Households with hard floors, thin carpets and low furniture want their floors kept clean without pushing a vacuum cleaner every day. We make small appliances that several retail brands sell under their own names. We need a round robot vacuum cleaner that sweeps, sucks and damp-wipes in one pass, returns to its dock, feels furniture and stops at stairs. The owner must be able to empty and refill it without tools.

It sells in the lower middle of the market, so the cost of each piece and every minute of assembly count. It must still last for years of daily use among dust, hair and splashes. We have a toolroom, moulding and assembly halls and a small machine shop. We also buy from the trade's usual die casters, extruders, sheet metal, rubber and spring shops, and makers of motors, batteries and circuit boards.

The dock and the mains adapter already exist.

| Need | Target or limit |
|---|---|
| Volume | 50,000 a year |
| Furniture to pass under | 95 mm clear |
| Size in plan, over all rigid parts | 380 mm at most |
| Mass, empty | 3.0 kg at most |
| Dust and water carried | 0.2 kg |
| Dust room; water | at least 300 ml; 50 ml |
| Swept path | at least 350 mm wide |
| Suction at the fan | 1,500 Pa |
| Speed | at least 0.25 m/s |
| Door sills, edges eased | 12 mm |
| Push at which frontal contact is felt | 4 N at most |
| Battery supply and mean draw | 14.4 V, 30 W |
| Run; recharge | 1 hour; within 8 hours |
| Dock | 19 V, 0.6 A; two sprung contacts from below, 70 mm apart, 60 mm behind the robot's nose |
| Adapter plug | 5.5 x 2.1 mm, 19 V |
| Safety | IEC 60335-2-2; IEC 62133-2 for the battery |

**Design reasoning**

**1. What the floor asks of the drive**

I take 2.7 kg empty and 2.9 kg loaded, or 28.4 N. The wheels stand 20 mm behind the centre, and the trailing caster roller touches the floor 113 mm ahead of it. If the centre of mass lies 6 mm ahead of the centre and the mop bears nothing, the caster carries 28.4 x 26/133 = 5.6 N.

The sill is the hard case. A 20 mm caster roller can't climb 12 mm, so a runner on each side, 4 mm above the floor and sloped at 35°, lifts the nose first. At a friction of 0.3 that takes 5.6 x tan(35° + 17°) = 7.2 N. The roller is left with a 4 mm step, which takes 5.6 x 1.33 = 7.4 N.

**2. Staying under 95 mm**

A spinning range finder on the lid needs some 20 mm. On a lid at 81 mm that gives about 101 mm, so it loses. The robot steers by gyroscope and wheel counts, with three infrared sensors looking ahead. Its highest point is the key strip, at 82 mm.

A 380 mm body would be allowed, but its shells would have (380/340)² = 1.25 times the area. Everything fits in 340 mm.

**3. A straight path for dust**

From front to rear come the caster, battery, roller, bin, fan and exhaust. The main board lies over the battery.

A bin drawn out at the rear would need no lid, but it would push the fan aside and compete with the water tank for the tail. The bin therefore lifts out of the top, and air runs straight through it. Its ends lean by 3°, so it wedges between its two port seals and leaves them freely. Ahead of the filters it has about 147 x 45 x 52 mm = 344 ml, less some 10 ml for the cover's ribs and finger well.

The fan lies flat behind the bin. A 52 mm impeller at 18,000 rpm has a tip speed of 49 m/s. At a pressure coefficient of 0.52 that gives 0.52 x 1.2 x 49² = 1,500 Pa.

**4. Sweeping wider than the body**

The roller's rows are 140 mm long. One side brush would bring the path to 270 mm at most, which is too narrow. Two brushes of 92 mm radius, 208 mm apart, sweep 392 mm.

A shared drive would have to cross the battery's place, so each brush has its own small motor and a 44.9:1 gearbox. That gives 0.0009 x 44.9 x 0.92³ = 0.031 N m, or 0.34 N at the tips.

The roller's motor drives it at 6:1, with 0.04 N m at 1,370 rpm. Two bristle rows bite 1.2 mm into the floor, and two soft blades work between them.

**5. Wheels that follow the floor**

Fixed axles are cheaper. But when the roller guard, 6 mm above the floor, rests on a 12 mm sill, they would hang in the air. Each wheel therefore sits on an arm that drops 24 mm, and the closed gearcase is the arm.

- **Spring:** it pulls with 10 N at a 32 mm lever. The axle is 55.8 mm from the pivot, so the tyre gets 5.7 N, and just over 3.5 N at full drop.
- **Torque:** the caster's step needs 7.4/2 x 0.034 = 0.13 N m per wheel. The motor gives 0.0035 x 60.7 x 0.92³ = 0.165 N m continuously.
- **Speed:** 4,800 rpm / 60.7 = 79 rpm, or 0.28 m/s on a 68 mm tyre.
- **Wheel on the sill:** 11.4 N x 34 mm x 0.76 = 0.29 N m. That is above the rated torque but a third of the stall torque, and lasts a moment.
- **Bearing:** the overhung wheel puts 17 N on an 8 x 8 mm sintered bush, or 0.27 MPa.

**6. A bumper without side joints**

A half-ring bumper leaves two upright gaps that catch on chair legs. A full ring costs a larger moulding but has none. It slides back 3 mm on two broad tongues.

Its two springs have 0.21 N/mm each and are fitted 4.5 mm short. A light gate trips after about 1.2 mm, at 2 x 0.21 x 5.7 = 2.4 N. Two gates, 164 mm apart, tell left from right.

**7. Power and leads**

Four 18650 cells in series hold 14.4 x 2.6 = 37 Wh, which is 1.25 hours at 30 W. The charger gives 0.5 A, so the bulk of a charge takes 5.2 hours. Nickel-plated brass pads, 15 x 20 mm, meet the dock's contacts.

The main board has 23 keyed sockets round its edges. Those that take the same plug share a pin-out, so a swapped lead damages nothing. Long leads run along the rim or beside the bin, and the wheels' leads have slack at the arms. The key board's lead lies in a loop, so it is plugged in before the top goes on.

**8. Wiping without a pump**

A shallow tank clips under the tail, and two felt wicks feed the cloth. A pump would need a motor and hoses. The tank's front is ramped for sills.

**Making**

- **Shells:** injection-moulded PC-ABS, which 50,000 a year easily pays for. Chassis, deck and battery door are V0 grade, since they enclose the supply. Shell walls are 2.5 mm and most inner walls 2 mm. Deep walls have 0.6° of draft, and edges where mould halves shut on each other lean 3°.
- **Gearcases:** PA6-GF30, stiff enough to hold shaft centres. In the wheel drives PA6 gears mesh with acetal ones.
- **Tyres and brush arms:** TPE, moulded over their hubs.
- **Bin, tank and window:** PC. The window's dark grade passes infrared.
- **Seals:** foam, die-cut.
- **Small metal pieces:** the caster's stem is cold headed, and the charging pads are stamped.
- **Bought:** motors, blower, battery, sensors, switches, bushes, pins, filter, bristles, cloth and screws.

**Assembly**

1. Build the wheel, brush and roller drives on the bench.
2. Fit pads, switch, jack, speaker, caster, cliff sensors and bumper gates to the chassis.
3. Add the roller unit, then the brush drives and wheel modules with their hoods and springs.
4. Add obstacle sensors, duct and blower, then the main board and its leads, then the bin.
5. Build the deck with bumper, lid, front panel and keys. Plug in the key lead and drive six screws from below.
6. Close the bumper with its lower ring. Fit battery, roller, guard, side brushes and tank.

**Service**

Bin, tank, roller guard, roller and caster roller come out by hand. Each side brush has one screw and the battery door four.

**Check against the brief**

- Volume: the processes suit 50,000 a year; mould cycles are to be worked out.
- Height: met, 82 mm.
- Plan size: met, 342 mm over the front buffer.
- Mass: 2.7 kg by estimate, to be weighed.
- Load of 0.2 kg: met, included in the drive loads.
- Dust and water: met, about 335 ml and 59 ml.
- Swept path: met, 392 mm at the tips.
- Suction: 1,500 Pa by the blower's rating at 14.4 V, without margin. Its maker must show that it holds this down to 12 V. What remains at the floor is to be tested.
- Speed: met, 0.28 m/s.
- Sills: open, and to be tested. Torque suffices, but when both tyres meet the edge squarely, they need a grip of tan 50° = 1.2, more than TPE gives by friction. The tread must hook onto the edge, or the robot cross at a slant.
- Frontal contact: 2.4 N from the springs; friction is to be tested.
- Supply: met, 14.4 V. The 30 W draw is missed on paper: 2.2 A in work is 31.7 W. The roller's motor must be throttled by 2 W, and the draw measured.
- Run: met with a new pack, 1.18 hours at 31.7 W. Ageing uses up the margin, so the cells need more capacity, unless the buyer, still to be asked, wants the hour only from a new pack.
- Recharge: 5.2 hours plus the taper; the total is to be tested.
- Dock and plug: met, with pads 70 mm apart that reach from 52 to 67 mm behind the nose, and a 5.5 x 2.1 mm jack.
- Safety standards: to be tested.
- Cost: not costed; prices and assembly minutes are to be gathered.
- Life: not shown. Wear of motor brushes and gears is to be worked out, and dust, hair and splashes tried.
- Stairs: the nose sensors look down 35 mm ahead of the caster roller. Whether the robot stops within that from 0.28 m/s is to be worked out and tested.
- Return to the dock: receivers are fitted; homing is to be tested.

**Weak spots**

- Four sensors look down for stairs, two at the nose and one at each side. None watches for stairs or furniture behind, so the robot should reverse only over floor that it has just crossed. This hazard stays open until the control program ensures that, or a rear sensor is added.
- The bumper gives only 1 mm sideways, so glancing blows are felt less surely.
- Without a range finder, the robot's sense of position drifts.
- A wheel at full drop pushes only weakly.

design.py (build123d, millimetres) builds the pieces and their assembly, and ends with product, the parts list, where each made piece names the folder of its shop programs. Its other words: bodies: what moves as one, the first standing still; joins: how the copies of a body hold; joints: a tree, each at 0 in the pose drawn; stops: copies that meet at the end of a range; couples: gears, screws, belts and cables; rolls: how it runs on the floor; springs: their two ends; cables: drawn only; order: each copy with the way it comes from, and how far; show: about six seconds of the product at work; along: threaded on before the wire is fixed; bends: pressed aside as the other moves; limbs: a latch, tab or flap that bends as part of its piece; yearly: how many are made in a year; spec: the ratings, loads, sizes and flows of such a product; drives: what moves each axis; tools: tool points with their payload. Part 1 of 4:

FILE: design.py
"""Round robot vacuum cleaner, 340 x 82. It drives toward -y; its left is +x."""
import math
from functools import cache

from build123d import *


DRAFT, SHUT_OFF = 0.6, 3  # degrees on deep moulded walls, and on edges along which one half of a mould shuts on the other
COVE = 1  # radius of the inside corners between walls
CUT = Mode.SUBTRACT
LEFT, RIGHT = 1, -1
SIDES = {"left": LEFT, "right": RIGHT}

# ---- Skin. Bearings ("azimuth") count from straight ahead toward the left.
BODY_R, HEIGHT = 170, 82
TOP_Z, PANEL_R, PANEL_T = 81, 159, 2.5
PANEL_Z = TOP_Z - PANEL_T
SEAM_Y, SEAM_GAP = -15, 0.8
KEY_X, KEY_L, KEY_W, KEY_PITCH, KEY_TRAVEL, LAMP_X = 100, 78, 9, 49, 0.25, 4
RING_Z, WALL_Z, WALL_FOOT_R, WALL_T = 32, 34.5, 169.5, 2.5
BAND_R, SEAT_Z, DISH_R = 166, 77, 149.5  # thicker band behind the window, seat and bore of the top ring
WINDOW_Z, WINDOW_H, WINDOW_ARC, WINDOW_BEVEL = 58.5, 27, 62.3, 30
WINDOW_R, WINDOW_T, WINDOW_KEY, WINDOW_SILL, WINDOW_BAR_X = 169.4, 1.8, 2, 45.3, 62
BUFFER_R, BUFFER_SEAT_R, BUFFER_TOP, BUFFER_ARC = 171.8, 167.2, 40, 66.7

# ---- Hull and deck
CLEARANCE, FLOOR_T, WALL, RIB = 12, 2.5, 2, 1.4
FLOOR_Z = CLEARANCE + FLOOR_T
FLAT_R, HULL_R, CHINE_Z, RIM_Z = 128, 159, 27, 37
DECK_Z, DECK_TOP = 71.5, 74
TOWER_Z, RIB_Z, DECK_SPRUE = 62, 34, (0, -6)
HULL_SPRUE, DIMPLE_D, DIMPLE_H = (0, 45), 5, 1.5
GATE_ROOM = 0.6  # between a gate's stub and the piece next to it
PILOT, BOSS, PASS = 2.3, 6.2, 3.2  # for 2.9 mm thread-forming screws
SMALL_PILOT, SMALL_BOSS, SMALL_PASS = 1.75, 4.6, 2.4  # for 2.2 mm ones
CUP_Z = 21  # top of the low bosses that a hollow foot covers
HOOK_W, HOOK_T, BARB, LEDGE_GAP = 7, 1.2, 0.8, 0.2  # each barb overlaps its ledge by 0.6
DIRECTOR_W, DIRECTOR_H = 0.8, 0.4  # the ridge of an ultrasonic weld, drawn sunk in the piece into which it melts

# ---- Bumper
BUMP_TRAVEL, BUMP_SIDEWAYS = 3, 1
GUIDE_Y, GUIDE_W, GUIDE_T = 151.4, 24, 3  # two broad tongues guide it, and take the blows from behind and aside
BUMP_SPRING_X, BUMP_SPRING_Y, BUMP_SPRING_Z = 152.6, -2, 70.8
BUMP_SPRING = dict(wire=0.4, outer=5, active_coils=11, free_length=22.5, fitted_length=18, ends="closed")
BUMP_AZIMUTH, BUMP_GATE_R, BUMP_FLAG_T, BUMP_TRIP = 31, 159.3, 1.2, 1  # a flag cuts the beam after 1 of its 2.6 of stroke, and runs on freely
WALL_GATE_R, WALL_GATE_AZIMUTHS = 167.9, (69, 140, -140, -69)
RING_SCREW_R, RING_SCREW_AZIMUTHS, LUG_AZIMUTHS = 165.2, (10, 52, 85, 125, 165), (105, 145)

# ---- Sensors
EYE_AZIMUTHS, EYE_R, EYE_Z, EYE_PITCH = (0, 44, -44), 150, 48, 30
CLIFF_AZIMUTHS, CLIFF_R, CLIFF_Z, CLIFF_PITCH = (13, -13, 90, -90), 151.5, 34, 23  # all four look down outside the side brushes' sweep
GATE_W, GATE_T, GATE_H, GATE_GAP, GATE_FLOOR, GATE_BEAM = 14, 6, 10, 5, 2.5, 7.5  # slotted light gates, for bumper and wheel drop
GATE_PIN, GATE_PITCH = 1.4, 6

# ---- Gear trains: (module, pinion, wheel) from the motor on
WHEEL_STAGES = ((0.5, 12, 48), (0.6, 12, 52), (0.8, 12, 42))  # 60.7 : 1
BRUSH_STAGES = ((0.5, 12, 42), (0.5, 12, 42), (0.5, 12, 44))  # 44.9 : 1
ROLLER_STAGES = ((0.5, 14, 60), (0.8, 20, 28))  # 6 : 1
SHIFT, BACKLASH = 0.3, 0.2  # in modules: pinions are shifted out and wheels in
PIN_D, PIN_SEAT, PIN_RUN = 2, 2.05, 2.15
WHEEL_PIN, BRUSH_PIN, ROLLER_PIN = (-0.7, 16), (0.7, 12), (0.8, 14)  # foot and length; each is shut in between two blind seats
FIRST_GEAR, SECOND_GEAR = ((4.6, 8.4), (8.4, 13)), ((9.1, 12.9), (2.5, 9.1))  # heights of a cluster's wheel and pinion in its case
BRUSH_GEAR, ROLLER_GEAR = ((3.4, 6), (0.2, 3.4)), ((8, 11.2), (2.5, 8))
THRUST_D, END_PLAY = 4.4, 0.15  # a cluster's wheel runs on a boss of the case, so that its gate, further out on that face, rubs nowhere
SPINDLE_GEAR, WHEEL_OUTPUT_FACE, ROLLER_OUTPUT_FACE, OUTPUT_BORE_END = (2.2, 5), 8.6, 7.5, -3
BUSH_D, BUSH_OD, BUSH_L = 8, 12, 8
DRIVE_HEX, BRUSH_HEX = 6.4, 5.6
JOURNAL_D, BUSH_SEAT = BUSH_D - 0.1, BUSH_OD - 0.1  # each pressed bush also lies between two shoulders
PINION_L, SHAFT_FLAT, WHEEL_PINION_Z, BRUSH_PINION_Z, ROLLER_PINION_Z = 5, 0.4, 3.9, 6.5, 6.8


def centres(stages):
    """Each shaft's distance from the output shaft, the motor's last."""
    steps = [m * (a + b) / 2 for m, a, b in reversed(stages)]
    return [sum(steps[:k]) for k in range(len(steps) + 1)]


def reduction(stages):
    return math.prod(b / a for _, a, b in stages)


# ---- Wheel modules
TRACK, TYRE_D, TYRE_W, RIM_D, TREADS, WHEEL_WEB = 236, 68, 16, 60, 24, -2.4
AXLE_Y, AXLE_Z = 20, TYRE_D / 2
ARM_L = centres(WHEEL_STAGES)[-1]
ARM_SHAFTS = [ARM_L - x for x in centres(WHEEL_STAGES)]  # from the pivot: axle, second gear, first gear, motor
PIVOT_Y = AXLE_Y - ARM_L
ARM_X = TRACK / 2 + TYRE_W / 2 + 2  # inboard face of the gearcase
ARM_DEPTH, ARM_DROP = 13.5, 25.5  # 25.5 degrees let the wheel down by 24
ARM_CIRCLES = ((0, 14.8), (ARM_SHAFTS[1], 18.8), (ARM_L, 20.2))
ARM_EARS = ((14, 17.3), (14, -17.3), (ARM_L + 21.2, 0))
SLEEVE_R, STUB_R = 14, 3
LUG_H, LUG_FRONT, LUG_BACK = 32, -10.2, 3
LOOP_R, LOOP_HOLE, HOOK_PLAY = 2.3, 1.6, 0.2  # the eyes on the arm and on the hood; a hook that bears in one lies 0.2 off its middle
BAY = (106, 146.5, PIVOT_Y - 18, AXLE_Y + 38)
HOOD_Z = AXLE_Z + ARM_CIRCLES[-1][1]  # the roof on which the arm stops
HOOD_EARS = ((127, BAY[2] - 3.6), (115, BAY[3] + 3.6), (138, BAY[3] + 3.6))
# Wound open, without initial tension, with crossed hooks; its lengths count over both hooks, to the middle of their wire.
WHEEL_SPRING = dict(wire=0.7, outer=6.5, active_coils=48.25, free_length=48, fitted_length=86, ends="hooks")
WHEEL_SPRING_X, WHEEL_SPRING_Y, WHEEL_SPRING_Z = ARM_X + ARM_DEPTH + WALL / 2, PIVOT_Y + HOOK_PLAY, AXLE_Z + LUG_H
ANCHOR_EYE_Y, ANCHOR_REACH, ANCHOR_D = WHEEL_SPRING_Y + WHEEL_SPRING["fitted_length"] + HOOK_PLAY, 3.4, 4
ANCHOR = (WHEEL_SPRING_X, ANCHOR_EYE_Y + ANCHOR_REACH)
# The wheel-drop gate stands on end beside the spring. The arm's flag shades it from 18 mm of drop on.
LIFT_GATE_X, LIFT_GATE_Y, LIFT_GATE_Z = 135.6, PIVOT_Y + 13.8, HOOD_Z + WALL
LIFT_FLAG_R, LIFT_FLAG_T, LIFT_FLAG_ARC, LIFT_FLAG_X = 30.2, 1.6, (6.8, 18.3), LIFT_GATE_X - 2

# ---- Caster
CASTER_Y, CASTER_TRAIL, CASTER_D, CASTER_W, CASTER_PIN = -118, 5, 20, 13, 3
SOCKET_R, SOCKET_Z, STEM_D, STEM_Z, STEM_TOP = 16, 29.2, 4, 22, 38
RUNNER_X, RUNNER_T, RUNNER_Z, RUNNER_ANGLE, RUNNER_Y = 17.6, 2.4, 4, 35, (-121, -118.5, -100.5)
STEM_HEAD, STEM_EDGE, STEM_GROOVE_SIZE = (7, 1.3), 0.3, (3.2, 0.65)  # the groove takes a DIN 6799 clip 3.2
STEM_L, STEM_GROOVE = STEM_TOP + 3 - STEM_Z, STEM_TOP + 0.15 - STEM_Z

# ---- Side brushes
BRUSH_X, BRUSH_Y, BRUSH_R, BRUSH_ARMS = 104, -80, 92, 3  # the tips feed the roller's ends, and pass 8 ahead of where the tyres bear
BRUSH_TURN = {LEFT: -8, RIGHT: 191}
SLEEVE_END, SLEEVE_END_Z, ARM_SLOPE, TUFT_D = 38, 5.4, 16, 3.4
HUB_KEY_Z, HUB_TOP = 13.6, 19.1  # the felt on it presses the gearcase by 0.1
BRUSH_CASE_Z, BRUSH_CASE_DEPTH, BRUSH_CASE_T, BRUSH_HEADING = 23.4, 11.6, 1.8, 33.5
BRUSH_SHAFTS, BRUSH_GEAR_Z = centres(BRUSH_STAGES), (2, 5.2)
BRUSH_CIRCLES = ((0, 13.8), (BRUSH_SHAFTS[-1], 13.8))
BRUSH_EARS = ((20, 17), (20, -17), (BRUSH_SHAFTS[-1] + 17, 0))
RECESS = ((0, 21), (12, 21), (27, CLEARANCE))  # the dish in the hull over each brush

# ---- Roller
ROLLER_X, ROLLER_Y, ROLLER_Z, ROLLER_LEAN = 4, -14, 20, 45
ROW_L, ROW_V, ROW_T, ROW_ROOT, ROW_LAND, ROW_TIP = 140, 4.5, 1.8, 7.8, 10.5, 20.4
BRISTLE_R = ROLLER_Z + 1.2  # the bristles bite 1.2 into the floor, and the blades 0.4 to 1.1
CORE_END, FLANGE_R = 72.5, 13
CHAMBER_R, CHAMBER_X = BRISTLE_R + 0.5, (-73, 85)
ROLLER_CASE_X, ROLLER_CASE_DEPTH, ROLLER_MOTOR_GRIP = -75.2, 12.3, 2.3
ROLLER_SHAFTS = centres(ROLLER_STAGES)
ROLLER_CIRCLES = tuple(zip(ROLLER_SHAFTS, (14.6, 18, 14.2)))
ROLLER_EARS = ((ROLLER_SHAFTS[1], 19.6), (ROLLER_SHAFTS[1], -19.6), (ROLLER_SHAFTS[2] + 15.8, 0))
HOUSING_FEET = ((-20, -41.5), (70, -41.5), (91.4, 1.5), (-79.4, 7))
CAP_W, CAP_END, CAP_BORE, CAP_SLIT, CAP_BARB = 12, 91.5, 4.6, 1.6, 0.4
GUARD_Z, GUARD_CATCH_Z, SCRAPER_Y, SCRAPER_L = 6, 15.3, 8.7, 116
GUARD_HOOKS = ((45, -42, 0), (-45, -42, 0), (45, 14.5, 180), (-45, 14.5, 180))  # x, y, and the way the barb looks
GUARD_TAB, SCOOP, SCOOP_Z = (87, 98.5, 20.5, 30), (86, 105.5, 21, 45), 22  # a finger goes into the hull's scoop, behind the guard's tab

# ---- Air path. The bin's ends lean, so that it wedges between its two seals.
BIN_LEAN, BIN_Z, BIN_TOP, BIN_T = 3, 17.5, 71.8, 2.2
BIN = (-77, 77, 8.7, 75.5)
BIN_CATCH_Z, BIN_LIP, BIN_KEY_Y = 61.5, 3, 63
LATCH_X, LATCH_W, LATCH_T, LATCH_PAD = BIN[1] + 3.6, 14, 1.4, 13.5  # 6 N on its pad free it, and the bin's wall ends the stroke
COVER_RIB_H, COVER_RIB_PITCH = 9, 11  # two ribs from latch to latch keep the cover straight, and so its latches in, when the handle pulls
SEAL_T, SEAL_GAP, SEAL_WEB, PORT_WEB = 3, 2.2, 4.5, 3
THIN_SEAL_T, THIN_SEAL_GAP = 2, 1.4  # the same foam, on a narrow bead on the bin's rim and round the filter
BIN_RIM, BIN_MIDDLE = BIN_TOP - THIN_SEAL_T - 0.1, (BIN[2] + BIN[3]) / 2
HANDLE_W, HANDLE_L, HANDLE_T, HANDLE_ARM, HANDLE_BAR, HANDLE_PIN, HANDLE_UP = 62, 26.5, 3.2, 4, 9.5, 2.6, 92
HANDLE_Z = BIN_TOP + BIN_T + HANDLE_T / 2 + 0.1
INLET, OUTLET = (54, 14, 39), (44, 12, 29)  # width, height, middle
FILTER_Y, FILTER_T, PREFILTER_T = 60.5, 8, 3
WELL = (BIN[0] - 6, BIN[1] + 6, BIN[2] - 0.9, BIN[3] + 0.9)
WELL_JOINT_Z = 34
FAN_Y, FAN_Z, FAN_H, FAN_EYE = 107.6, 43, 20, 24
IMPELLER_D, FAN_RPM = 52, 18000
DUCT_X, DUCT_REAR, DUCT_Z, DUCT_TOP = 33, 126, FLOOR_Z + SEAL_GAP, 41
FAN_SLEEVE_D, FAN_SLEEVE_TOP, WASHER = 5.6, 2 * FAN_Z - DUCT_TOP + WALL, (3.2, 9, 0.8)
FAN_FEET = ((41, 106), (-40, 86), (-40, 116))  # round the inlet seal, which pushes the blower up
FAN_MOUNT_T = 2.5  # EPDM of 30 Shore A, squeezed by a fifth
EXHAUST = (35, 62, 117, 144)

# ---- Lid
HINGE_X, HINGE_Y, HINGE_Z, HINGE_W, HINGE_PIN, LID_OPEN = 39, -27, 76, 24, 3.6, 100
NECK_R, NECK_T, KNUCKLE_R = 13, 4, 2.3
PANEL_SEAT_D, PANEL_SEAT_H, PANEL_FLOAT = SMALL_BOSS + 0.3, 0.6, 0.7  # a far boss of the front panel may lie 0.7 either way along its slot
MAGNET_AT, MAGNET_D, MAGNET_H, MAGNET_GAP = (0, 135), 8, 4, 1.2  # the pair pulls with 8 N; upside down, lid and full bin ask 2.2
DECK_MAGNET_Z = PANEL_Z - 2 * MAGNET_H - MAGNET_GAP

# ---- Supply
BATTERY, BATTERY_X = (72, 37.5, 37.5), -5.8
BATTERY_BAY, BATTERY_ROOF = (-42, 42, -96, -57), 53
BATTERY_Y = (BATTERY_BAY[2] + BATTERY_BAY[3]) / 2
SHELF_X, CONNECTOR_AT, CONNECTOR_W = 31.2, (37.6, BATTERY_Y, 42), 13.8  # the pack plugs in under a shelf in its own bay
DOOR = (-54, 54, -100, -53)
PAD_X, PAD_Y, PAD_L, PAD_W, PAD_T, PAD_TAB, PAD_BEND, PAD_FOLD = 35, -112.5, 20, 15, 0.4, 5, 0.4, 3
PAD_SHOULDER, PAD_CORNER = 0.6, 1
PAD_TAB_TOP = FLOOR_T - PAD_BEND + math.pi / 2 * (PAD_BEND + PAD_T / 2) + PAD_FOLD  # before it is folded
ROCKER_AT = (-94, 30, 17)
JACK_Y, JACK_Z = 143, 26.5
SPEAKER_AT = (-101, 93, 28)

# ---- Mop
TANK_R, TANK_Y, TANK_Z, TANK_LID_Z, TANK_TOP, TANK_T, TANK_RAMP = 124, 55, 2, 10, 11.8, 1.6, 6.5
TANK_FRONT_HOOKS, TANK_REAR_HOOKS, TANK_REAR_HOOK_T = ((93, 51, 0), (-93, 51, 0)), ((72, 108, 180), (-72, 108, 180)), 1.6
TANK_HOOKS = TANK_FRONT_HOOKS + TANK_REAR_HOOKS
TANK_CATCH_Z, FILLER_AT, FILLER_D, WICK_D = 23, (0, 108), 9, 6
# The cloth is 1 thicker than its room, and is drawn that far into the tank. It carries up to 4 N of the weight that the wheel springs leave over.
CLOTH_T, TAPE_Z = TANK_Z + 1, 1.4

# ---- Boards
BOARD_T, BOARD_Z, KEY_BOARD_Z = 1.6, 60, 66
BOARD_X, BOARD_FRONT, BOARD_REAR = 64, -128, -57
BOARD_OUTLINE = [(-BOARD_X, BOARD_REAR), (-BOARD_X, -108), (-49, BOARD_FRONT), (49, BOARD_FRONT), (BOARD_X, -108), (BOARD_X, BOARD_REAR)]
KEY_BOARD_OUTLINE = [(62, -10.5), (62, -50), (132, -50), (132, -10.5)]
KEY_BOARD_HOLES = [(66, -26), (128, -26), (128, -46)]
KEY_SOCKET = ("SH", 6, 62, -38, 270)
SOCKETS = {  # JST series, ways, middle of the mouth, the way it looks. Sockets that take the same plug have the same pin-out.
    "bump right": ("PH", 3, -41.9, BOARD_FRONT, 0), "eye right": ("PH", 4, -29.5, BOARD_FRONT, 0),
    "cliff front right": ("PH", 3, -17.1, BOARD_FRONT, 0), "eye middle": ("PH", 4, -4.7, BOARD_FRONT, 0),
    "pads": ("PH", 2, 6.7, BOARD_FRONT, 0), "cliff front left": ("PH", 3, 17.1, BOARD_FRONT, 0),
    "eye left": ("PH", 4, 29.5, BOARD_FRONT, 0), "bump left": ("PH", 3, 41.9, BOARD_FRONT, 0),
    **{f"{load} {name}": (series, ways, s * BOARD_X, y, s * 90) for name, s in SIDES.items()
       for load, series, ways, y in (("wheel", "PH", 6, -66.5), ("lift", "PH", 3, -80.9), ("brush", "ZH", 2, -91.3), ("cliff side", "PH", 3, -101.7))},
    "fan": ("PH", 5, -43, BOARD_REAR, 180), "speaker": ("SH", 2, -31.5, BOARD_REAR, 180),
    "jack": ("PH", 2, -22, BOARD_REAR, 180), "rocker": ("SH", 3, -12, BOARD_REAR, 180),
    "roller": ("XH", 2, -1, BOARD_REAR, 180), "keys": ("SH", 6, 16, BOARD_REAR, 180),
    "battery": ("VH", 3, 33, BOARD_REAR, 180),
}
JST = {"SH": (1, 4.3, 2.9), "ZH": (1.5, 6, 3.7), "PH": (2, 7.6, 5.5), "XH": (2.5, 11.5, 6.1), "VH": (3.96, 19.5, 8.5)}  # pitch, depth, height
PLUG_OUT, SOCKET_INSET, VH_PINS_Y, VH_PIN_HOLE = 2.5, 0.9, 18, 1.7


# ======================================================================== places

def both(*points):
    return [(s * x, y) for x, y in points for s in (LEFT, RIGHT)]


def spot(azimuth, r, along=0):
    a = math.radians(azimuth)
    return r * math.sin(a) + along * math.cos(a), along * math.sin(a) - r * math.cos(a)


def facing(azimuth, r, z=0):
    """A frame whose -y looks outward."""
    return Location((*spot(azimuth, r), z), (0, 0, azimuth))


def pairs(azimuths, r, pitch):
    return [spot(a, r, s * pitch / 2) for a in azimuths for s in (1, -1)]


def world(place, *point):
    return tuple((place * Pos(*point)).position)


def slope(degrees):
    return math.tan(math.radians(degrees))


def bin_face(z, rear=False, gap=0):
    """The y of the bin's front or rear at height z, or of a face that stands gap away from it."""
    inward = (BIN_TOP - z) * slope(BIN_LEAN) - gap
    return BIN[3] - inward if rear else BIN[2] + inward


TANK_PEGS = both((94, 70))  # in the hollows of two towers
TOWERS = [*both((58, -127)), *TANK_PEGS, *both((88, 113))]
BOARD_POSTS = both((PAD_X, PAD_Y), (47, -74))
DOOR_SCREWS = both((49, -90), (49, -61))  # ahead of the pack's weight and behind it
PANEL_NEAR, PANEL_FAR = both((HINGE_X - HINGE_W / 2 - 8, HINGE_Y)), both((HINGE_X + HINGE_W / 2 + 8, HINGE_Y), (122, -60), (30, -128))
PANEL_SCREWS = PANEL_NEAR + PANEL_FAR
RING_SCREWS = [spot(s * a, RING_SCREW_R) for a in RING_SCREW_AZIMUTHS for s in (1, -1)]
WICKS = both((45, 80))
ARM = {s: Plane((s * ARM_X, PIVOT_Y, AXLE_Z), (0, 1, 0), (s, 0, 0)).location for s in (LEFT, RIGHT)}
BRUSH_DRIVE = {s: Location((s * BRUSH_X, BRUSH_Y, BRUSH_CASE_Z), (0, 0, 270 - s * (90 - BRUSH_HEADING))) for s in (LEFT, RIGHT)}
BUMP_GATES = {s: facing(s * BUMP_AZIMUTH, BUMP_GATE_R, RIM_Z) for s in (LEFT, RIGHT)}
LIFT_GATES = {s: Plane((s * LIFT_GATE_X, LIFT_GATE_Y, LIFT_GATE_Z + GATE_W / 2), (0, 0, s), (0, -1, 0)).location for s in (LEFT, RIGHT)}
ROLLER_DRIVE = Plane((ROLLER_CASE_X, ROLLER_Y, ROLLER_Z), (0, -1, slope(ROLLER_LEAN)), (-1, 0, 0)).location


# ======================================================================== sketches and features

def rectangle(x0, x1, y0, y1, r=0, grow=0):
    with BuildSketch() as sketch:
        with Locations(((x0 + x1) / 2, (y0 + y1) / 2)):
            Rectangle(abs(x1 - x0) + 2 * grow, abs(y1 - y0) + 2 * grow)
        if r:
            fillet(sketch.vertices(), r)
    return sketch.sketch


def outline(points, r=0):
    """A polygon; a point (x, y, "arc") is the middle of an arc between its neighbours."""
    with BuildSketch() as sketch:
        with BuildLine():
            for before, here, after in zip([points[-1], *points], points, [*points[1:], points[0]]):
                if len(here) == 3:
                    ThreePointArc(before, here[:2], after)
                elif len(after) == 2:
                    Line(here, after)
        make_face()
        if r:
            fillet(sketch.vertices(), r)
    return sketch.sketch


def rounded(before, corner, after, r):
    """The points by which an outline takes this corner with a radius."""
    corner = Vector(corner)
    a, b = ((Vector(p) - corner).normalized() for p in (before, after))
    half = math.radians(a.get_angle(b)) / 2
    start, middle, end = (corner + way * far for way, far in ((a, r / math.tan(half)), ((a + b).normalized(), r / math.sin(half) - r), (b, r / math.tan(half))))
    return [(start.X, start.Y), (middle.X, middle.Y, "arc"), (end.X, end.Y)]


def hexagon(across_flats):
    with BuildSketch() as sketch:
        RegularPolygon(across_flats / 2, 6, major_radius=False)
    return sketch.sketch


def slot(length, width, at=(0, 0)):
    with BuildSketch() as sketch:
        with Locations(at):
            SlotOverall(length, width)
    return sketch.sketch


def segment(r, y, rear=True, corner=0):
    """The part of a disc that lies behind, or ahead of, the line y."""
    x = math.sqrt(r * r - y * y)
    return outline([(-x, y), (x, y), (0, r if rear else -r, "arc")], corner)


def sector(r0, r1, first, last):
    middle = (first + last) / 2
    return outline([spot(first, r0), spot(first, r1), (*spot(middle, r1), "arc"), spot(last, r1), spot(last, r0), (*spot(middle, r0), "arc")])


def wrap(circles, grow=0):
    """The outline of a gearcase: a taut band round circles (x, r) that lie on the x axis."""
    circles = [(x, r + grow) for x, r in circles]
    normals = [math.acos((r0 - r1) / (x1 - x0)) for (x0, r0), (x1, r1) in zip(circles, circles[1:])]
    on = lambda k, a: (circles[k][0] + circles[k][1] * math.cos(a), circles[k][1] * math.sin(a))
    upper = []
    for k, a in enumerate(normals):
        upper += [(*on(k, (a + normals[k - 1]) / 2), "arc")] * (k > 0) + [on(k, a), on(k + 1, a)]
    lower = [(p[0], -p[1], *p[2:]) for p in reversed(upper)]
    return outline([*upper, (*on(-1, 0), "arc"), *lower, (*on(0, math.pi), "arc")])


def teeth(stage, wheel):
    """Involute teeth of 20 degrees. A pinion has a tooth on the x axis and a wheel a gap."""
    m, count, shift = stage[0], stage[2 if wheel else 1], -SHIFT if wheel else SHIFT
    pitch, angle = m * count / 2, math.radians(20)
    base, tip, root = pitch * math.cos(angle), pitch + m * (1 + shift), pitch - m * (1.25 - shift)
    involute = lambda a: math.tan(a) - a
    half = lambda r: (math.pi / 2 + 2 * shift * math.tan(angle) - BACKLASH / 2) / count + involute(angle) - involute(math.acos(min(base / r, 1)))
    middle, points = (max(root, base) + tip) / 2, []
    flank = [(root, ())] * (root < base - 0.2) + [(base if root < base - 0.2 else root, ()), (middle, ("arc",)), (tip, ())]
    for k in range(count):
        centre = 2 * math.pi * (k + wheel / 2) / count
        for side, run in ((-1, flank), (1, flank[::-1])):
            points += [(r * math.cos(centre + side * half(r)), r * math.sin(centre + side * half(r)), *kind) for r, kind in run]
    edges = [Edge.make_three_point_arc(a, b[:2], c) if len(b) == 3 else Edge.make_line(b, c)
             for a, b, c in zip([points[-1], *points], points, [*points[1:], points[0]]) if len(b) == 3 or len(c) == 2]
    return Face(Wire(edges))


def prism(sketch, z0, z1, draft=DRAFT):
    """The sketch stands at z0 and runs to z1. It narrows on the way by the draft, or widens if that is negative."""
    [face] = sketch.faces()
    solid = Solid.extrude(Pos(0, 0, z0) * face, (0, 0, z1 - z0))
    walls = [f for f in solid.faces() if abs(f.normal_at().Z) < 0.5]
    return solid.draft(walls, Plane((0, 0, z0), z_dir=(0, 0, z1 - z0)), draft) if draft else solid


def cone(at, d, z0, z1, draft=DRAFT):
    plane, h = Plane((*at[:2], z0), (1, 0, 0), (0, 0, z1 - z0)), abs(z1 - z0)
    return Solid.make_cone(d / 2, d / 2 - h * slope(draft), h, plane) if draft else Solid.make_cylinder(d / 2, h, plane)


def spun(profile, at=(0, 0), arc=360, start=0):
    """A profile (r, z) turned about the upright through at."""
    return Location((*at[:2], 0), (0, 0, start)) * Solid.revolve((Plane.XZ * outline(profile)).face(), arc, Axis.Z)


def across(sketch, x0, x1):
    """A sketch (y, z) drawn out along x."""
    return Plane.YZ.location * prism(sketch, x0, x1, 0)


def along(sketch, y0, y1):
    """A sketch (x, z) drawn out along y."""
    return Plane.XZ.location * prism(sketch, -y1, -y0, 0)


def axle(y, z, d, x0, x1):
    return Solid.make_cylinder(d / 2, x1 - x0, Plane((x0, y, z), z_dir=(1, 0, 0)))


def pad(sketches, z0, z1, draft=DRAFT, mode=Mode.ADD):
    add([prism(s, z0, z1, draft) for s in (sketches if isinstance(sketches, list) else [sketches])], mode=mode)


def pocket(sketches, z0, z1, draft=DRAFT):
    pad(sketches, z0, z1, draft, CUT)


def posts(points, d, z0, z1, draft=DRAFT):
    add([cone(p, d, z0, z1, draft) for p in points])


def holes(points, d, z0, z1, draft=0):
    add([cone(p, d, z0, z1, draft) for p in points], mode=CUT)


def cove(*points, r=COVE):
    """Rounds the corners that run nearest to these points."""
    fillet([edges().sort_by_distance(p)[0] for p in points], r)


def coved(room):
    """A hollow that is open below, with a cove in each of its corners."""
    room = room.solid()
    bend = lambda edge: Vector.get_angle(*(face.normal_at(edge @ 0.5) for face in room.faces() if edge in face.edges()))
    return room.fillet(COVE, [edge for edge in room.edges() - room.faces().sort_by(Axis.Z)[0].edges() if bend(edge) > 60])


def stand(solids, floor, r=COVE):
    """Adds walls to a floor, with a cove along their feet."""
    add(solids)
    fillet([e for e in edges(Select.NEW) if floor.distance_to(e @ 0.5) < 0.01], r)


def countersunk(points, face, back):
    """Holes for 2.2 mm countersunk screws, from face through to back."""
    way = math.copysign(1, back - face)
    add([spun([(0, face), (2.2, face), (SMALL_PASS / 2, face + way), (SMALL_PASS / 2, back), (0, back)], p) for p in points], mode=CUT)


def hook(root, catch, ramp=False, t=HOOK_T, w=HOOK_W, nose=2):
    """A snap arm from z = root, whose barb looks toward -y and bears at z = catch: squarely, or by a ramp of 45 degrees that lets go to a pull."""
    way, lean = math.copysign(1, catch - root), abs(catch - root) * slope(DRAFT)
    foot, crest = (catch - way * LEDGE_GAP, catch + way * (BARB - LEDGE_GAP)) if ramp else (catch, catch)
    end, back = catch + nose * way, t - (nose - 2) * slope(DRAFT)
    arm = outline([(lean, root), (lean + t, root), (back, end), (0.15, end), (-BARB, crest + 0.3 * way), (-BARB, crest), (0, foot)])
    return across(arm, -w, w) & prism(rectangle(-w / 2, w / 2, -4, 4), root, end + way, SHUT_OFF)


def hook_window(w=HOOK_W, back=0.15):
    """The opening through which the mould reaches the barb."""
    return rectangle(-w / 2, w / 2, -2 * BARB, back)


def bead(outer, inner, z0, z1, draft):
    """A ridge between two outlines, which narrows from z0 to z1."""
    return prism(outer, z0, z1, draft) - prism(inner, z0, z1, -draft)


def hook_places(hooks):
    return [Location((x, y, 0), (0, 0, turn)) for x, y, turn in hooks]


O = [(0, 0)]


# ======================================================================== body. These mouldings share the robot's axis as their datum.

HULL_MIDDLE = [(0, CLEARANCE + FLOOR_T / 2), (FLAT_R - 0.25, CLEARANCE + FLOOR_T / 2), (HULL_R - 1.25, CHINE_Z + 0.8), (HULL_R - 1.1, RIM_Z - 1)]
KNEE, CHINE, RIM = (FLAT_R - 0.5, FLOOR_Z), (HULL_R - FLOOR_T, CHINE_Z + 1.55), (HULL_R + 0.15 - FLOOR_T, RIM_Z)
HULL_FLOOR = [(0, FLOOR_Z), *rounded((0, FLOOR_Z), KNEE, CHINE, 2 * FLOOR_T)]
HULL_INSIDE = [*HULL_FLOOR, *rounded(KNEE, CHINE, RIM, FLOOR_T / 2), RIM]


def bay(side, grow=0):
    return rectangle(side * BAY[0], side * BAY[1], *BAY[2:], 4 + grow, grow)


def pivot_seats(side, play=0.3):
    """The two bores in which a wheel arm swings, half in the chassis and half in its hood."""
    return [axle(PIVOT_Y, AXLE_Z, 2 * r + play, *sorted((side * (x - 1), side * (x + 3)))) for r, x in ((SLEEVE_R, BAY[0]), (STUB_R, BAY[1] - WALL))]


def gate_pins(place):
    return [world(place, s * GATE_PITCH / 2, 0)[:2] for s in (1, -1)]


def lift_gate_plan(side, grow):
    return rectangle(side * LIFT_GATE_X - GATE_T / 2, side * LIFT_GATE_X + GATE_T / 2, LIFT_GATE_Y - GATE_H, LIFT_GATE_Y, 0, grow)


def runner_bar(side):
    knee, heel, end = RUNNER_Y
    x, rise = side * RUNNER_X, 18
    front = (knee - rise / slope(RUNNER_ANGLE), RUNNER_Z + rise)
    profile = outline([front, (knee, RUNNER_Z), (heel, RUNNER_Z), (end, CLEARANCE), (end, CLEARANCE + 1), (2 - FLAT_R, CLEARANCE + 1)])
    return across(profile, x - RUNNER_T, x + RUNNER_T) & prism(rectangle(x - RUNNER_T / 2, x + RUNNER_T / 2, -HULL_R, 0), front[1], 0)


def ribs(lines):
    return [rectangle(x0, x1, y0, y1, 0, RIB / 2) for x0, x1, y0, y1 in lines]


def mirrored(*lines):
    return [(s * x0, s * x1, y0, y1) for x0, x1, y0, y1 in lines for s in (LEFT, RIGHT)]


FLOOR_RIBS = [*mirrored((15, 15, -160, -138), (60, 60, -150, -130), (44, 94, -61, -61), (85, 150, 70, 70), (115, 115, BAY[3] + 6, 70),
                        (54, 54, 78, 117), (36, 86, 97, 97), (88, 88, 113, 135), (22, 22, 128, 160), (88, 115, 113, 113)),
              (0, 0, -160, -135), (86, 130, 97, 97), (115, 115, 70, 97), (-54, -54, 117, 150), (-72, -72, 114, 145), (72, 72, 114, 145)]
DECK_RIBS = mirrored((85, 140, 70, 70), (42, 109, 113, 113), (88, 88, 70, 130), (116, 116, 70, 106), (64, 64, 78, 113))


def battery_room():
    shelf = prism(rectangle(SHELF_X, BATTERY_BAY[1] + 9, BATTERY_BAY[2] - 9, BATTERY_BAY[3] + 9), CONNECTOR_AT[2], BATTERY_ROOF + 1, -DRAFT)
    room = (prism(rectangle(*BATTERY_BAY, 1.5), BATTERY_ROOF, CLEARANCE - 1, -DRAFT) - shelf).solid()
    return room.fillet(COVE, room.edges().group_by(Axis.Z)[-1])


def jack_bore(y1):
    return Solid.make_cylinder(4.1, y1 - JACK_Y + 3, Plane((0, JACK_Y - 3, JACK_Z), z_dir=(0, 1, 0)))


def rocker_pocket(grow=0):
    x, y, _ = ROCKER_AT
    return rectangle(x - 7, x + 7, y - 9.5, y + 9.5, 1.5 + grow, grow)


def make_chassis():
    root, sides = CLEARANCE + 0.5, (LEFT, RIGHT)
    hood_bosses = both(*HOOD_EARS)
    brush_posts = [world(BRUSH_DRIVE[s], *p)[:2] for s in sides for p in BRUSH_EARS]
    brush_seat = BRUSH_CASE_Z + BRUSH_CASE_DEPTH - WALL
    eye_posts, cliff_posts = pairs(EYE_AZIMUTHS, EYE_R, EYE_PITCH), pairs(CLIFF_AZIMUTHS, CLIFF_R, CLIFF_PITCH)
    brushes, caster = both((BRUSH_X, BRUSH_Y)), [(0, CASTER_Y)]
    ledges = ((GUARD_HOOKS, GUARD_CATCH_Z), (TANK_HOOKS, TANK_CATCH_Z))
    well_walls = [(rectangle(*WELL, 5.4, 2.4) - rectangle(*WELL, 3.4, 0.4)) & rectangle(s * (DUCT_X + 2), s * HULL_R, 16, HULL_R) for s in sides]
    beyond = tuple(c + (c - k) / 3 for k, c in zip(KNEE, CHINE))
    floor = spun([*HULL_FLOOR, beyond, (beyond[0], CLEARANCE), (0, CLEARANCE)], start=75)
    door_step = prism(rectangle(*DOOR, 6, WALL), FLOOR_Z + WALL, root, 0)
    block = lambda sketch, top: prism(sketch, top, root, -DRAFT)
    with BuildPart() as chassis:
        # wells, bays and towers, solid at first, and the walls of the bin well
        add(floor)
        stand([spun([(0, root), (30.5, root), (12.6, BRUSH_CASE_Z - 0.2), (0, BRUSH_CASE_Z - 0.2)], p) for p in brushes], floor)
        stand([*(block(bay(s), AXLE_Z) for s in sides), *(block(wall, WELL_JOINT_Z - 0.2) for wall in well_walls), block(rectangle(*EXHAUST, 6), FAN_Z - 0.2),
               door_step, block(rocker_pocket(WALL), ROCKER_AT[2] + 1.8), block(rectangle(*SCOOP, 0, 1.8), SCOOP_Z + WALL),
               cone(caster[0], 2 * (SOCKET_R + WALL), SOCKET_Z + FLOOR_T, root, -DRAFT), cone(SPEAKER_AT, 31.6, SPEAKER_AT[2] + 2, root, -DRAFT),
               *(cone(p, 10, TOWER_Z + 1.2, root, -DRAFT) for p in TOWERS)], floor)
        posts(caster, 8.4, STEM_TOP, SOCKET_Z + 1, -DRAFT)
        cove((0, CASTER_Y + 4.2, SOCKET_Z + FLOOR_T))
        stand(block(rectangle(*BATTERY_BAY, 3.5, WALL), BATTERY_ROOF + WALL), door_step)
        pad(rectangle(-9, 9, JACK_Y - WALL + 0.075, HULL_R + 5), JACK_Z + 7.2, root, -DRAFT)
        # the ribs that the bin stands on and those that centre it
        pad([rectangle(x - 0.7, x + 0.7, 20, 66) for x in (-60, -20, 20, 60)], BIN_Z, root, -DRAFT)
        pad([rectangle(s * (BIN[1] - 2.2), s * (WELL[1] + 1), y - 0.7, y + 0.7) for s in sides for y in (26, 58)], BIN_Z + 6, root, -DRAFT)
        pad([rectangle(x - 0.7, x + 0.7, -72, -68) for x in (-22, 22)], BOARD_Z, BATTERY_ROOF + 1, -DRAFT)  # under the board's rear sockets
        for hooks, catch in ledges:
            pad([p * rectangle(-HOOK_W / 2 - 1.5, HOOK_W / 2 + 1.5, -2, -0.1) for p in hook_places(hooks)], catch, root, -DRAFT)
        pad(ribs(FLOOR_RIBS), RIB_Z, root, -DRAFT)
        # bosses
        posts(BOARD_POSTS, BOSS + 0.4, BOARD_Z, root, -DRAFT)
        posts(FAN_FEET, BOSS + 0.4, DUCT_TOP - WALL, root, -DRAFT)
        posts(hood_bosses, BOSS, AXLE_Z, root, -DRAFT)
        pad([rectangle(x - BOSS / 2 + 0.1, x + BOSS / 2 - 0.1, y, y - math.copysign(4.6, y)) for x, y in hood_bosses], AXLE_Z, root, -DRAFT)
        pad([rectangle(x, x - math.copysign(4, x), y - BOSS / 2, y + BOSS / 2) for x, y in BOARD_POSTS[2:]], BATTERY_ROOF + WALL, root, -DRAFT)
        posts(HOUSING_FEET, BOSS, CUP_Z, root, -DRAFT)
        for points, top in ((brush_posts, brush_seat), (eye_posts, EYE_Z), (cliff_posts, CLIFF_Z), (DOOR_SCREWS, CLEARANCE + 11.6)):
            posts(points, SMALL_BOSS, top, root, -DRAFT)
        add(spun([*HULL_MIDDLE, (HULL_R - 0.7, DECK_Z), (0, DECK_Z)]), mode=Mode.INTERSECT)
        # the hull: a flat bottom, a ramp and two runners for door sills, and a rim with lugs that hold the bumper down
        add(spun([(0, CLEARANCE), (FLAT_R, CLEARANCE), (HULL_R, CHINE_Z), (HULL_R + 0.15, RIM_Z), *reversed(HULL_INSIDE)], start=75))
        add([runner_bar(s) for s in sides])
        pad([sector(HULL_R - 1, HULL_R + 7, s * a - 5, s * a + 5) for a in LUG_AZIMUTHS for s in sides], RIM_Z, RIM_Z - WALL, 0)
        pushed_in = cone((0, BUMP_TRAVEL), 2 * BAND_R, RIM_Z, RIM_Z - WALL, 0)  # the bumper lands on a stop under each light gate
        add([prism(sector(HULL_R - 1, BAND_R, s * BUMP_AZIMUTH - 6, s * BUMP_AZIMUTH + 6), RIM_Z, RIM_Z - WALL, 0) & pushed_in for s in sides])
        cove(*[(*spot(s * a, HULL_R), RIM_Z - WALL) for a in (BUMP_AZIMUTH, *LUG_AZIMUTHS) for s in sides], r=0.8)
        holes([p for s in sides for p in gate_pins(BUMP_GATES[s])], GATE_PIN + 0.1, RIM_Z, RIM_Z - GATE_PIN - 0.1)
        posts([HULL_SPRUE], 2 * DIMPLE_D, FLOOR_Z, FLOOR_Z + 1, 45)  # over the dimple where the sprue is drilled off
        holes([HULL_SPRUE], DIMPLE_D, CLEARANCE, CLEARANCE + DIMPLE_H - 0.1, 59)
        # hollows open to the floor
        add([spun([*RECESS, (RECESS[-1][0] + 1, CLEARANCE - 0.6), (0, CLEARANCE - 0.6)], p) for p in brushes], mode=CUT)
        add(battery_room(), mode=CUT)
        pocket(rectangle(*DOOR, 4), CLEARANCE + WALL, CLEARANCE - 1, 0)
        holes(caster, 2 * SOCKET_R, SOCKET_Z, CLEARANCE - 1, -DRAFT)
        cove((0, CASTER_Y + SOCKET_R, SOCKET_Z))
        pocket(rocker_pocket(), ROCKER_AT[2], CLEARANCE - 1, -DRAFT)
        add(coved(prism(rectangle(*SCOOP, 2), SCOOP_Z, CLEARANCE - 1, -DRAFT)), mode=CUT)
        pocket(rectangle(-7, 7, JACK_Y + 0.052, HULL_R + 5), JACK_Z + 5.2, CLEARANCE, -DRAFT)
        holes([SPEAKER_AT], 26.5, SPEAKER_AT[2] - 3.5, CLEARANCE - 1, -DRAFT)
        holes(TOWERS, 6.6, TOWER_Z - WALL, CLEARANCE - 1, -DRAFT)
        holes(BOARD_POSTS, 3.4, BOARD_Z - 12, CLEARANCE - 1, -DRAFT)
        holes(FAN_FEET, 3.4, DUCT_TOP - 13, CLEARANCE - 1, -DRAFT)
        # wheel bays with their saddles, the roller's opening, the exhaust and its vents
        pocket([bay(s, -WALL) for s in sides], AXLE_Z + 0.1, CLEARANCE - 1)
        add([seat for s in sides for seat in pivot_seats(s)], mode=CUT)
        pocket([rectangle(*CHAMBER_X, ROLLER_Y - CHAMBER_R, ROLLER_Y + CHAMBER_R), rectangle(80, CAP_END + 6, ROLLER_Y - 6.5, ROLLER_Y + 6.5),
                rectangle(ROLLER_CASE_X - 15, CHAMBER_X[0] + 1, ROLLER_Y - 22, ROLLER_Y + 15.3)], FLOOR_Z + 0.1, CLEARANCE - 1, 0)
        add(prism(rectangle(*EXHAUST, 4.4, -1.6), FAN_Z, FLOOR_Z) & spun([*HULL_INSIDE, (HULL_R - WALL, FAN_Z), (0, FAN_Z)], start=75), mode=CUT)
        pocket([rectangle(x - 1.6, x + 1.6, EXHAUST[2] + 4, EXHAUST[3] - 4.5, 1) for x in (40.7, 45.9, 51.1, 56.3)], FAN_Z - 10, CLEARANCE)
        # openings for sensors, switch, speaker, jack, leads, tabs and hooks
        pocket([facing(a, CLIFF_R) * rectangle(-8.4, 8.4, -3.9, 3.9, 1) for a in CLIFF_AZIMUTHS], CLIFF_Z, CLEARANCE)
        pocket(Pos(*ROCKER_AT[:2]) * rectangle(-4.25, 4.25, -6.85, 6.85), ROCKER_AT[2] + 2, ROCKER_AT[2] - 1, 0)
        holes([SPEAKER_AT], 28.3, SPEAKER_AT[2], SPEAKER_AT[2] + 3)
        holes([SPEAKER_AT], 24, SPEAKER_AT[2] - 1.5, SPEAKER_AT[2] + 1)
        holes([world(Pos(*SPEAKER_AT), *spot(360 * k / n, r)) for r, n in ((0, 1), (4.8, 6), (9.6, 12)) for k in range(n)], 3, SPEAKER_AT[2] - 4, SPEAKER_AT[2])
        add(jack_bore(JACK_Y + 1), mode=CUT)
        pocket(rectangle(SHELF_X + WALL, BATTERY_BAY[1], BATTERY_BAY[2], BATTERY_BAY[3] + 4), BATTERY_ROOF + 3, CONNECTOR_AT[2] + WALL)
        pocket(Pos(*CONNECTOR_AT[:2]) * rectangle(-2.6, 2.6, -CONNECTOR_W / 2, CONNECTOR_W / 2, 0, 0.15), CONNECTOR_AT[2] + 3, CONNECTOR_AT[2] - 1, 0)
        pocket([rectangle(x + s * (PAD_L / 2 - 0.3), x + s * (PAD_L / 2 + 1), y - 2.7, y + 2.7) for x, y in both((PAD_X, PAD_Y)) for s in sides], FLOOR_Z + 0.1, CLEARANCE - 1, 0)
        for hooks, catch in ledges:
            pocket([p * rectangle(-HOOK_W / 2 - 0.4, HOOK_W / 2 + 0.4, -LEDGE_GAP, 2.4) for p in hook_places(hooks)], catch + 0.1, CLEARANCE - 1)
        # bores and pilot holes
        holes(brushes, 12, BRUSH_CASE_Z, RECESS[0][1] - 1)
        holes(caster, STEM_D + 0.2, STEM_TOP, SOCKET_Z)
        holes(TOWERS, BOSS + 0.3, TOWER_Z, TOWER_Z + 2)
        holes(TOWERS, PASS, TOWER_Z - 3, TOWER_Z)
        for points, top, depth in ((BOARD_POSTS, BOARD_Z, 10), (FAN_FEET, DUCT_TOP - WALL, 9), (hood_bosses, AXLE_Z, 8.5), (HOUSING_FEET, CUP_Z, 8)):
            holes(points, PILOT, top, top - depth, DRAFT)
        for points, top, depth in ((brush_posts, brush_seat, 11), (eye_posts, EYE_Z, 15), (cliff_posts, CLIFF_Z, 8)):
            holes(points, SMALL_PILOT, top, top - depth, DRAFT)
        holes(DOOR_SCREWS, SMALL_PILOT + 0.05, CLEARANCE + WALL, CLEARANCE + 10.2, DRAFT)
    return chassis.part


def skirt_notches():
    """Gaps in the deck's skirt for the obstacle sensors, and for the bumper's light gates, which they keep down."""
    return [prism(facing(a, HULL_R - 1) * rectangle(-w / 2, w / 2, -4, 5), RIM_Z - 1, top, SHUT_OFF)
            for azimuths, w, top in ((EYE_AZIMUTHS, 26, EYE_Z + 17), ((BUMP_AZIMUTH, -BUMP_AZIMUTH), GATE_W + 1.8, RIM_Z + GATE_H + 0.1)) for a in azimuths]

def make_deck():
    sides, x, y = (LEFT, RIGHT), BUMP_SPRING_X, BUMP_SPRING_Y
    spring_end, run = y + BUMP_SPRING["fitted_length"], BUMP_TRAVEL + 0.3
    front = (GUIDE_W - GUIDE_T) / 2
    wide = front + BUMP_SIDEWAYS
    with BuildSketch() as track:  # its narrow front centres the bumper; behind that the tongue may also swing aside
        Polygon((-front, 0), (front, 0), (wide, BUMP_SIDEWAYS), (wide, run), (-wide, run), (-wide, BUMP_SIDEWAYS), align=None)
        offset(amount=GUIDE_T / 2 + 0.02)
    with BuildPart() as deck:
        add(spun([(0, DECK_Z), (HULL_R - 0.4 - FLOOR_T, DECK_Z), RIM, (HULL_R + 0.15, RIM_Z), (HULL_R - 0.4, DECK_TOP - 0.6), (HULL_R - 1, DECK_TOP), (0, DECK_TOP)], start=75))
        cove((0, HULL_R - FLOOR_T, DECK_Z), r=FLOOR_T / 2)
        # the bin well and the top of the exhaust shaft
        pad(rectangle(*WELL, 5.3, 2.3), DECK_Z, WELL_JOINT_Z)
        cove((0, WELL[2] - 2.3, DECK_Z))
        pocket(rectangle(*WELL, 3), DECK_TOP + 0.1, WELL_JOINT_Z - 1, -DRAFT)
        pad(Pos(0, 2 * BIN_MIDDLE - BIN_KEY_Y) * rectangle(WELL[0] - 1, BIN[0] - 1.4, -4, 4), DECK_TOP, DECK_Z, 0)  # stops the key of a bin that is turned round
        pocket(rectangle(-36, 36, 0, 12), WELL_JOINT_Z - 1, 54, 1)
        pocket(rectangle(-DUCT_X - 2, DUCT_X + 2, 70, 82), WELL_JOINT_Z - 1, DUCT_TOP + 1, 1)
        pad(rectangle(*EXHAUST, 6.3, 0.3), DECK_Z, FAN_Z)
        pocket(rectangle(*EXHAUST, 4.4, -1.6), FAN_Z - 0.1, DECK_Z)
        pocket(rectangle(EXHAUST[0] - 2, EXHAUST[0] + 7, FAN_Y + 12.8, FAN_Y + 34.2), FAN_Z - 0.1, FAN_Z + FAN_H + 0.4)
        add(skirt_notches(), mode=CUT)
        pad(ribs(DECK_RIBS), DECK_Z - 8, DECK_Z, -DRAFT)
        # sockets for the wheel springs' posts, and pads that keep the wheel-drop gates down
        holes(both(ANCHOR), ANCHOR_D, DECK_Z, DECK_TOP)
        holes(both(ANCHOR), ANCHOR_D + 1, DECK_Z, DECK_Z + 0.5, 45)
        pad([lift_gate_plan(s, -2) for s in sides], LIFT_GATE_Z + GATE_W + 0.1, DECK_Z, 0)
        # troughs for the bumper springs and tracks for its tongues
        pad([rectangle(s * (x - 4.6), s * (x + 4.4), y - 7, spring_end + WALL) for s in sides], DECK_Z, BUMP_SPRING_Z - 4.4)
        pocket([rectangle(s * (x - 3.1), s * (x + 3.1), y - 5, spring_end + 0.04) for s in sides], DECK_TOP, BUMP_SPRING_Z - 2.55)
        pocket([Pos(0, s * GUIDE_Y) * track.sketch for s in (1, -1)], DECK_TOP + 1, DECK_Z - 1, 0)
        # saddles and slots for the lid's hinges
        pad([rectangle(s * HINGE_X + t * (HINGE_W / 2 + 0.25), s * HINGE_X + t * (HINGE_W / 2 + 2.75), HINGE_Y - 3.8, HINGE_Y + 3.8) for s in sides for t in (1, -1)], DECK_TOP, HINGE_Z + 1.5)
        r = HINGE_PIN / 2 + 0.1
        seat = outline([(-r, 0), (0, -r, "arc"), (r, 0), (r + 0.1, 2), (-r - 0.1, 2)])
        add([across(Pos(HINGE_Y, HINGE_Z) * seat, s * HINGE_X - HINGE_W / 2 - 4, s * HINGE_X + HINGE_W / 2 + 4) for s in sides], mode=CUT)
        pocket([rectangle(s * HINGE_X - HINGE_W / 2 - 0.25, s * HINGE_X + HINGE_W / 2 + 0.25, HINGE_Y - 4.5, HINGE_Y + NECK_R + NECK_T + 1) for s in sides], DECK_TOP, DECK_Z - 1, 0)
        posts([MAGNET_AT], MAGNET_D + 4, DECK_Z, DECK_MAGNET_Z - WALL)
        holes([MAGNET_AT], MAGNET_D + 0.15, DECK_MAGNET_Z, DECK_TOP + 1, -DRAFT)
        posts([DECK_SPRUE], 4, DECK_TOP, HINGE_Z + 1.5)  # what the sprue leaves
        # key strip, key board, front panel and towers
        pocket(slot(KEY_L + 0.7, KEY_W + 0.7, (KEY_X, SEAM_Y)), DECK_TOP + 1, DECK_Z - 1, 0)
        posts(KEY_BOARD_HOLES, SMALL_BOSS, KEY_BOARD_Z + BOARD_T, DECK_Z, -DRAFT)
        holes(KEY_BOARD_HOLES, SMALL_PILOT, KEY_BOARD_Z + BOARD_T, DECK_TOP - 0.9, DRAFT)
        # Two round seats place the front panel. The others are slots that point between these two, so that unequal shrinkage binds none.
        rays = [Location((u, v), math.degrees(math.atan2(v - HINGE_Y, u))) for u, v in PANEL_FAR]
        for d, bottom in ((PANEL_SEAT_D, DECK_TOP - PANEL_SEAT_H), (SMALL_PASS, DECK_Z)):
            holes(PANEL_NEAR, d, bottom, DECK_TOP)
            pocket([ray * slot(d + 2 * PANEL_FLOAT, d) for ray in rays], bottom, DECK_TOP, 0)
        posts(TOWERS, BOSS, TOWER_Z, DECK_Z, -DRAFT)
        holes(TOWERS, PILOT, TOWER_Z, DECK_Z + 0.5, DRAFT)
    return deck.part


def top_plate(rear):
    """One part of the top disc, with its half of the key strip's opening."""
    with BuildPart() as plate:
        pad(segment(PANEL_R, SEAM_Y + (SEAM_GAP if rear else -SEAM_GAP) / 2, rear), PANEL_Z, TOP_Z, 0)
        fillet(plate.faces().sort_by(Axis.Z)[-1].edges(), 0.6)
        pocket(slot(KEY_L + 1.2, KEY_W + 1.2, (KEY_X, SEAM_Y)), PANEL_Z - 1, TOP_Z + 1, 0)
    return plate.part


def chords(*ys):
    return ribs([(-x, x, y, y) for y in ys for x in [math.sqrt(143.6 ** 2 - y * y)]])


def make_front_panel():
    with BuildPart() as panel:
        add(top_plate(rear=False))
        # ribs on the deck, a low one over the bumper's flange, and caps over the hinge pins
        pad([sector(143.7, 145, -81, 81), *chords(-44, -78, -112), *ribs(mirrored((45, 45, -137, -44), (100, 100, -104, -44)))], PANEL_Z, DECK_TOP)
        pad(sector(152.2, 153.4, -80, 80), PANEL_Z, DECK_TOP + 2.5, 0)
        pad([rectangle(x + t * (HINGE_W / 2 + 0.8), x + t * (HINGE_W / 2 + 2.4), HINGE_Y - 3.5, HINGE_Y + 3.5) for x in (HINGE_X, -HINGE_X) for t in (1, -1)], PANEL_Z, HINGE_Z + HINGE_PIN / 2 + 0.15, 0)
        posts(PANEL_SCREWS, SMALL_BOSS, DECK_TOP - PANEL_SEAT_H, PANEL_Z, -DRAFT)
        holes(PANEL_SCREWS, SMALL_PILOT, DECK_TOP - PANEL_SEAT_H, PANEL_Z + 0.4, DRAFT)
    return panel.part


def make_lid():
    with BuildPart() as lid:
        add(top_plate(rear=True))
        # ribs that lie on the deck and keep the bin down, guides for the hinges' feet, and the magnet's seat
        pad([sector(143.7, 145, 89, 271), *chords(14, 50, 78, 110), *ribs(mirrored((45, 45, 14, 137), (100, 100, 14, 104)))], PANEL_Z, DECK_TOP)
        pad([rectangle(x + t * (HINGE_W / 2 + 0.1), x + t * (HINGE_W / 2 + 1.3), SEAM_Y + 5, SEAM_Y + 18) for x in (HINGE_X, -HINGE_X) for t in (1, -1)], PANEL_Z, PANEL_Z - 1.5, 0)
        posts([MAGNET_AT], MAGNET_D + 2.6, PANEL_Z, PANEL_Z - 3, 0)
        holes([MAGNET_AT], MAGNET_D + 0.15, PANEL_Z, PANEL_Z - 3)
    return lid.part


def make_lid_hinge():
    """A swan neck about its pin: it lifts the lid clear of the seam, and its spoke stops under the front panel."""
    under, reach, spoke = PANEL_Z - HINGE_Z, SEAM_Y - SEAM_GAP / 2 - HINGE_Y, NECK_T / 2
    lean = math.degrees(math.atan2(under, reach) - math.asin(spoke / math.hypot(under, reach))) - LID_OPEN
    outer = NECK_R + NECK_T
    turned = lambda x, y: world(Rot(0, 0, lean), x, y)[:2]
    on = lambda r, y: (math.sqrt(r * r - y * y), y)
    neck = outline([on(NECK_R, under), (*spot(45, NECK_R), "arc"), turned(*on(NECK_R, spoke)), turned(*on(KNUCKLE_R, spoke)), (*turned(-KNUCKLE_R, 0), "arc"), turned(*on(KNUCKLE_R, -spoke)),
                    turned(*on(outer, -spoke)), (*spot(45, outer), "arc"), on(outer, under - NECK_T), (21, under - NECK_T), (30, under - WALL), (30, under)])
    directors = [outline([(y - DIRECTOR_W / 2, under - 0.2), (y + DIRECTOR_W / 2, under - 0.2), (y + DIRECTOR_W / 2, under), (y, under + DIRECTOR_H), (y - DIRECTOR_W / 2, under)])
                 for y in (15, 21.5, 28)]
    with BuildPart() as hinge:
        for way in (1, -1):
            pad(neck, 0, way * HINGE_W / 2)
            pad(directors, 0, way * (HINGE_W / 2 - 1))
            posts(O, HINGE_PIN, 0, way * (HINGE_W / 2 + 2.9), 0)
    return hinge.part


def make_key_strip():
    """A hollow bar that rocks onto the start and home switches; z = 0 is its top."""
    flange = DECK_Z - 0.4 - HEIGHT  # it lies on the switches, clear of the deck, so that no tolerance holds a key down
    with BuildPart() as strip:
        pad(slot(KEY_L, KEY_W), 0, flange, -DRAFT)
        fillet(strip.faces().sort_by(Axis.Z)[-1].edges(), 1.2)
        pad(slot(KEY_L + 4, KEY_W + 4), flange, flange - 1.4, 0)
        pocket(slot(KEY_L - 2.6, KEY_W - 2.6), -1.5, flange - 2, -DRAFT)
        cove((0, KEY_W / 2 - 1.3, -1.5), r=0.7)
        posts(both((KEY_PITCH / 2, 0)), 2.6, KEY_BOARD_Z + BOARD_T + 5 - HEIGHT, -1, -DRAFT)  # plungers
        pocket(outline([(LAMP_X - 1.6, -1.3), (LAMP_X + 1.6, -1.3), (LAMP_X, 1.5)], 0.4), 1, -2, 0)  # the radio's lamp shines through here
    return strip.part


# ======================================================================== bumper

def window_shape(height, r0, r1, bevel=WINDOW_BEVEL):
    """The window's bevelled band with half-round ends; height holds at the wall's face."""
    half = lambda r: height / 2 - (BODY_R - 0.25 - r) * slope(bevel)
    a, b = r0 - 1.5, r1 + 1
    middle = spun([(a, -half(a)), (b, -half(b)), (b, half(b)), (a, half(a))], arc=2 * WINDOW_ARC, start=-90 - WINDOW_ARC)
    section = (Plane.XZ * outline([(a, 0), (b, 0), (b, half(b)), (a, half(a))])).face()
    ends = [Rot(0, 0, s * WINDOW_ARC - 90) * Solid.revolve(section, 180, Axis((0, 0, 0), (-s, 0, 0))) for s in (1, -1)]
    return Pos(0, 0, WINDOW_Z) * (middle.fuse(*ends) & spun([(r0, -20), (r1, -20), (r1, 20), (r0, 20)], start=90)).solid()


def bump_flag(side, grow=0):
    """It stands 1 off the middle of its gate, since it crosses the slot by 1.5 as the bumper goes back."""
    return Pos(0, 0, -RIM_Z) * BUMP_GATES[side] * Pos(-side, 0) * rectangle(-BUMP_FLAG_T / 2 - grow, BUMP_FLAG_T / 2 + grow, BUMP_GATE_R - BAND_R - 0.6, grow - BUMP_TRIP)


BUMP_FLAG_Z, BUMP_FLAG_H = RIM_Z + GATE_BEAM - 2.5, 4  # it covers the beam, and passes under the deck's skirt when the bumper rides up


def make_bumper_wall():
    face = lambda z: WALL_FOOT_R + (BODY_R - WALL_FOOT_R) * (z - WALL_Z) / (TOP_Z - WALL_Z)
    bars = [Plane.XZ.location * prism(rectangle(x - 4, x + 4, WALL_Z, SEAT_Z), 140, BODY_R, 2) for x in (WINDOW_BAR_X, -WINDOW_BAR_X)]
    opening = window_shape(WINDOW_H - 6.5, BAND_R - 1, BODY_R + 2, 5) - bars
    with BuildPart() as wall:
        add(spun([(face(WALL_Z) - WALL_T, WALL_Z), (face(WALL_Z), WALL_Z), (face(TOP_Z - 0.6), TOP_Z - 0.6), (BODY_R - 0.18, TOP_Z - 0.18, "arc"), (BODY_R - 0.6, TOP_Z),
                  (BODY_R - 1.45, TOP_Z), (BODY_R - 1.55, SEAT_Z), (face(SEAT_Z) - WALL_T, SEAT_Z)], start=90))
        pad(sector(BAND_R, BAND_R + 2.7, -71, 71), WALL_Z, 73.6)
        pad([bump_flag(s) for s in (LEFT, RIGHT)], BUMP_FLAG_Z, BUMP_FLAG_Z + BUMP_FLAG_H)
        posts(RING_SCREWS, 5.2, WALL_Z, WALL_Z + 9)
        holes(RING_SCREWS, SMALL_PILOT, WALL_Z, WALL_Z + 7.8, DRAFT)
        add(window_shape(WINDOW_H, WINDOW_R - WINDOW_T, BODY_R + 2), mode=CUT)
        add(opening, mode=CUT)  # leaves a ledge for the window's glue, and a bar between each two sensors
        pocket(sector(WINDOW_R - WINDOW_T, BODY_R + 2, -WINDOW_KEY - 0.1, WINDOW_KEY + 0.1), WINDOW_SILL - GATE_ROOM, WINDOW_SILL + 2, 0)  # for the window's key and its gate
        pocket(sector(BUFFER_SEAT_R - 0.05, BODY_R + 4, -BUFFER_ARC - 0.05, BUFFER_ARC + 0.05), WALL_Z - 0.5, BUFFER_TOP)
    return wall.part
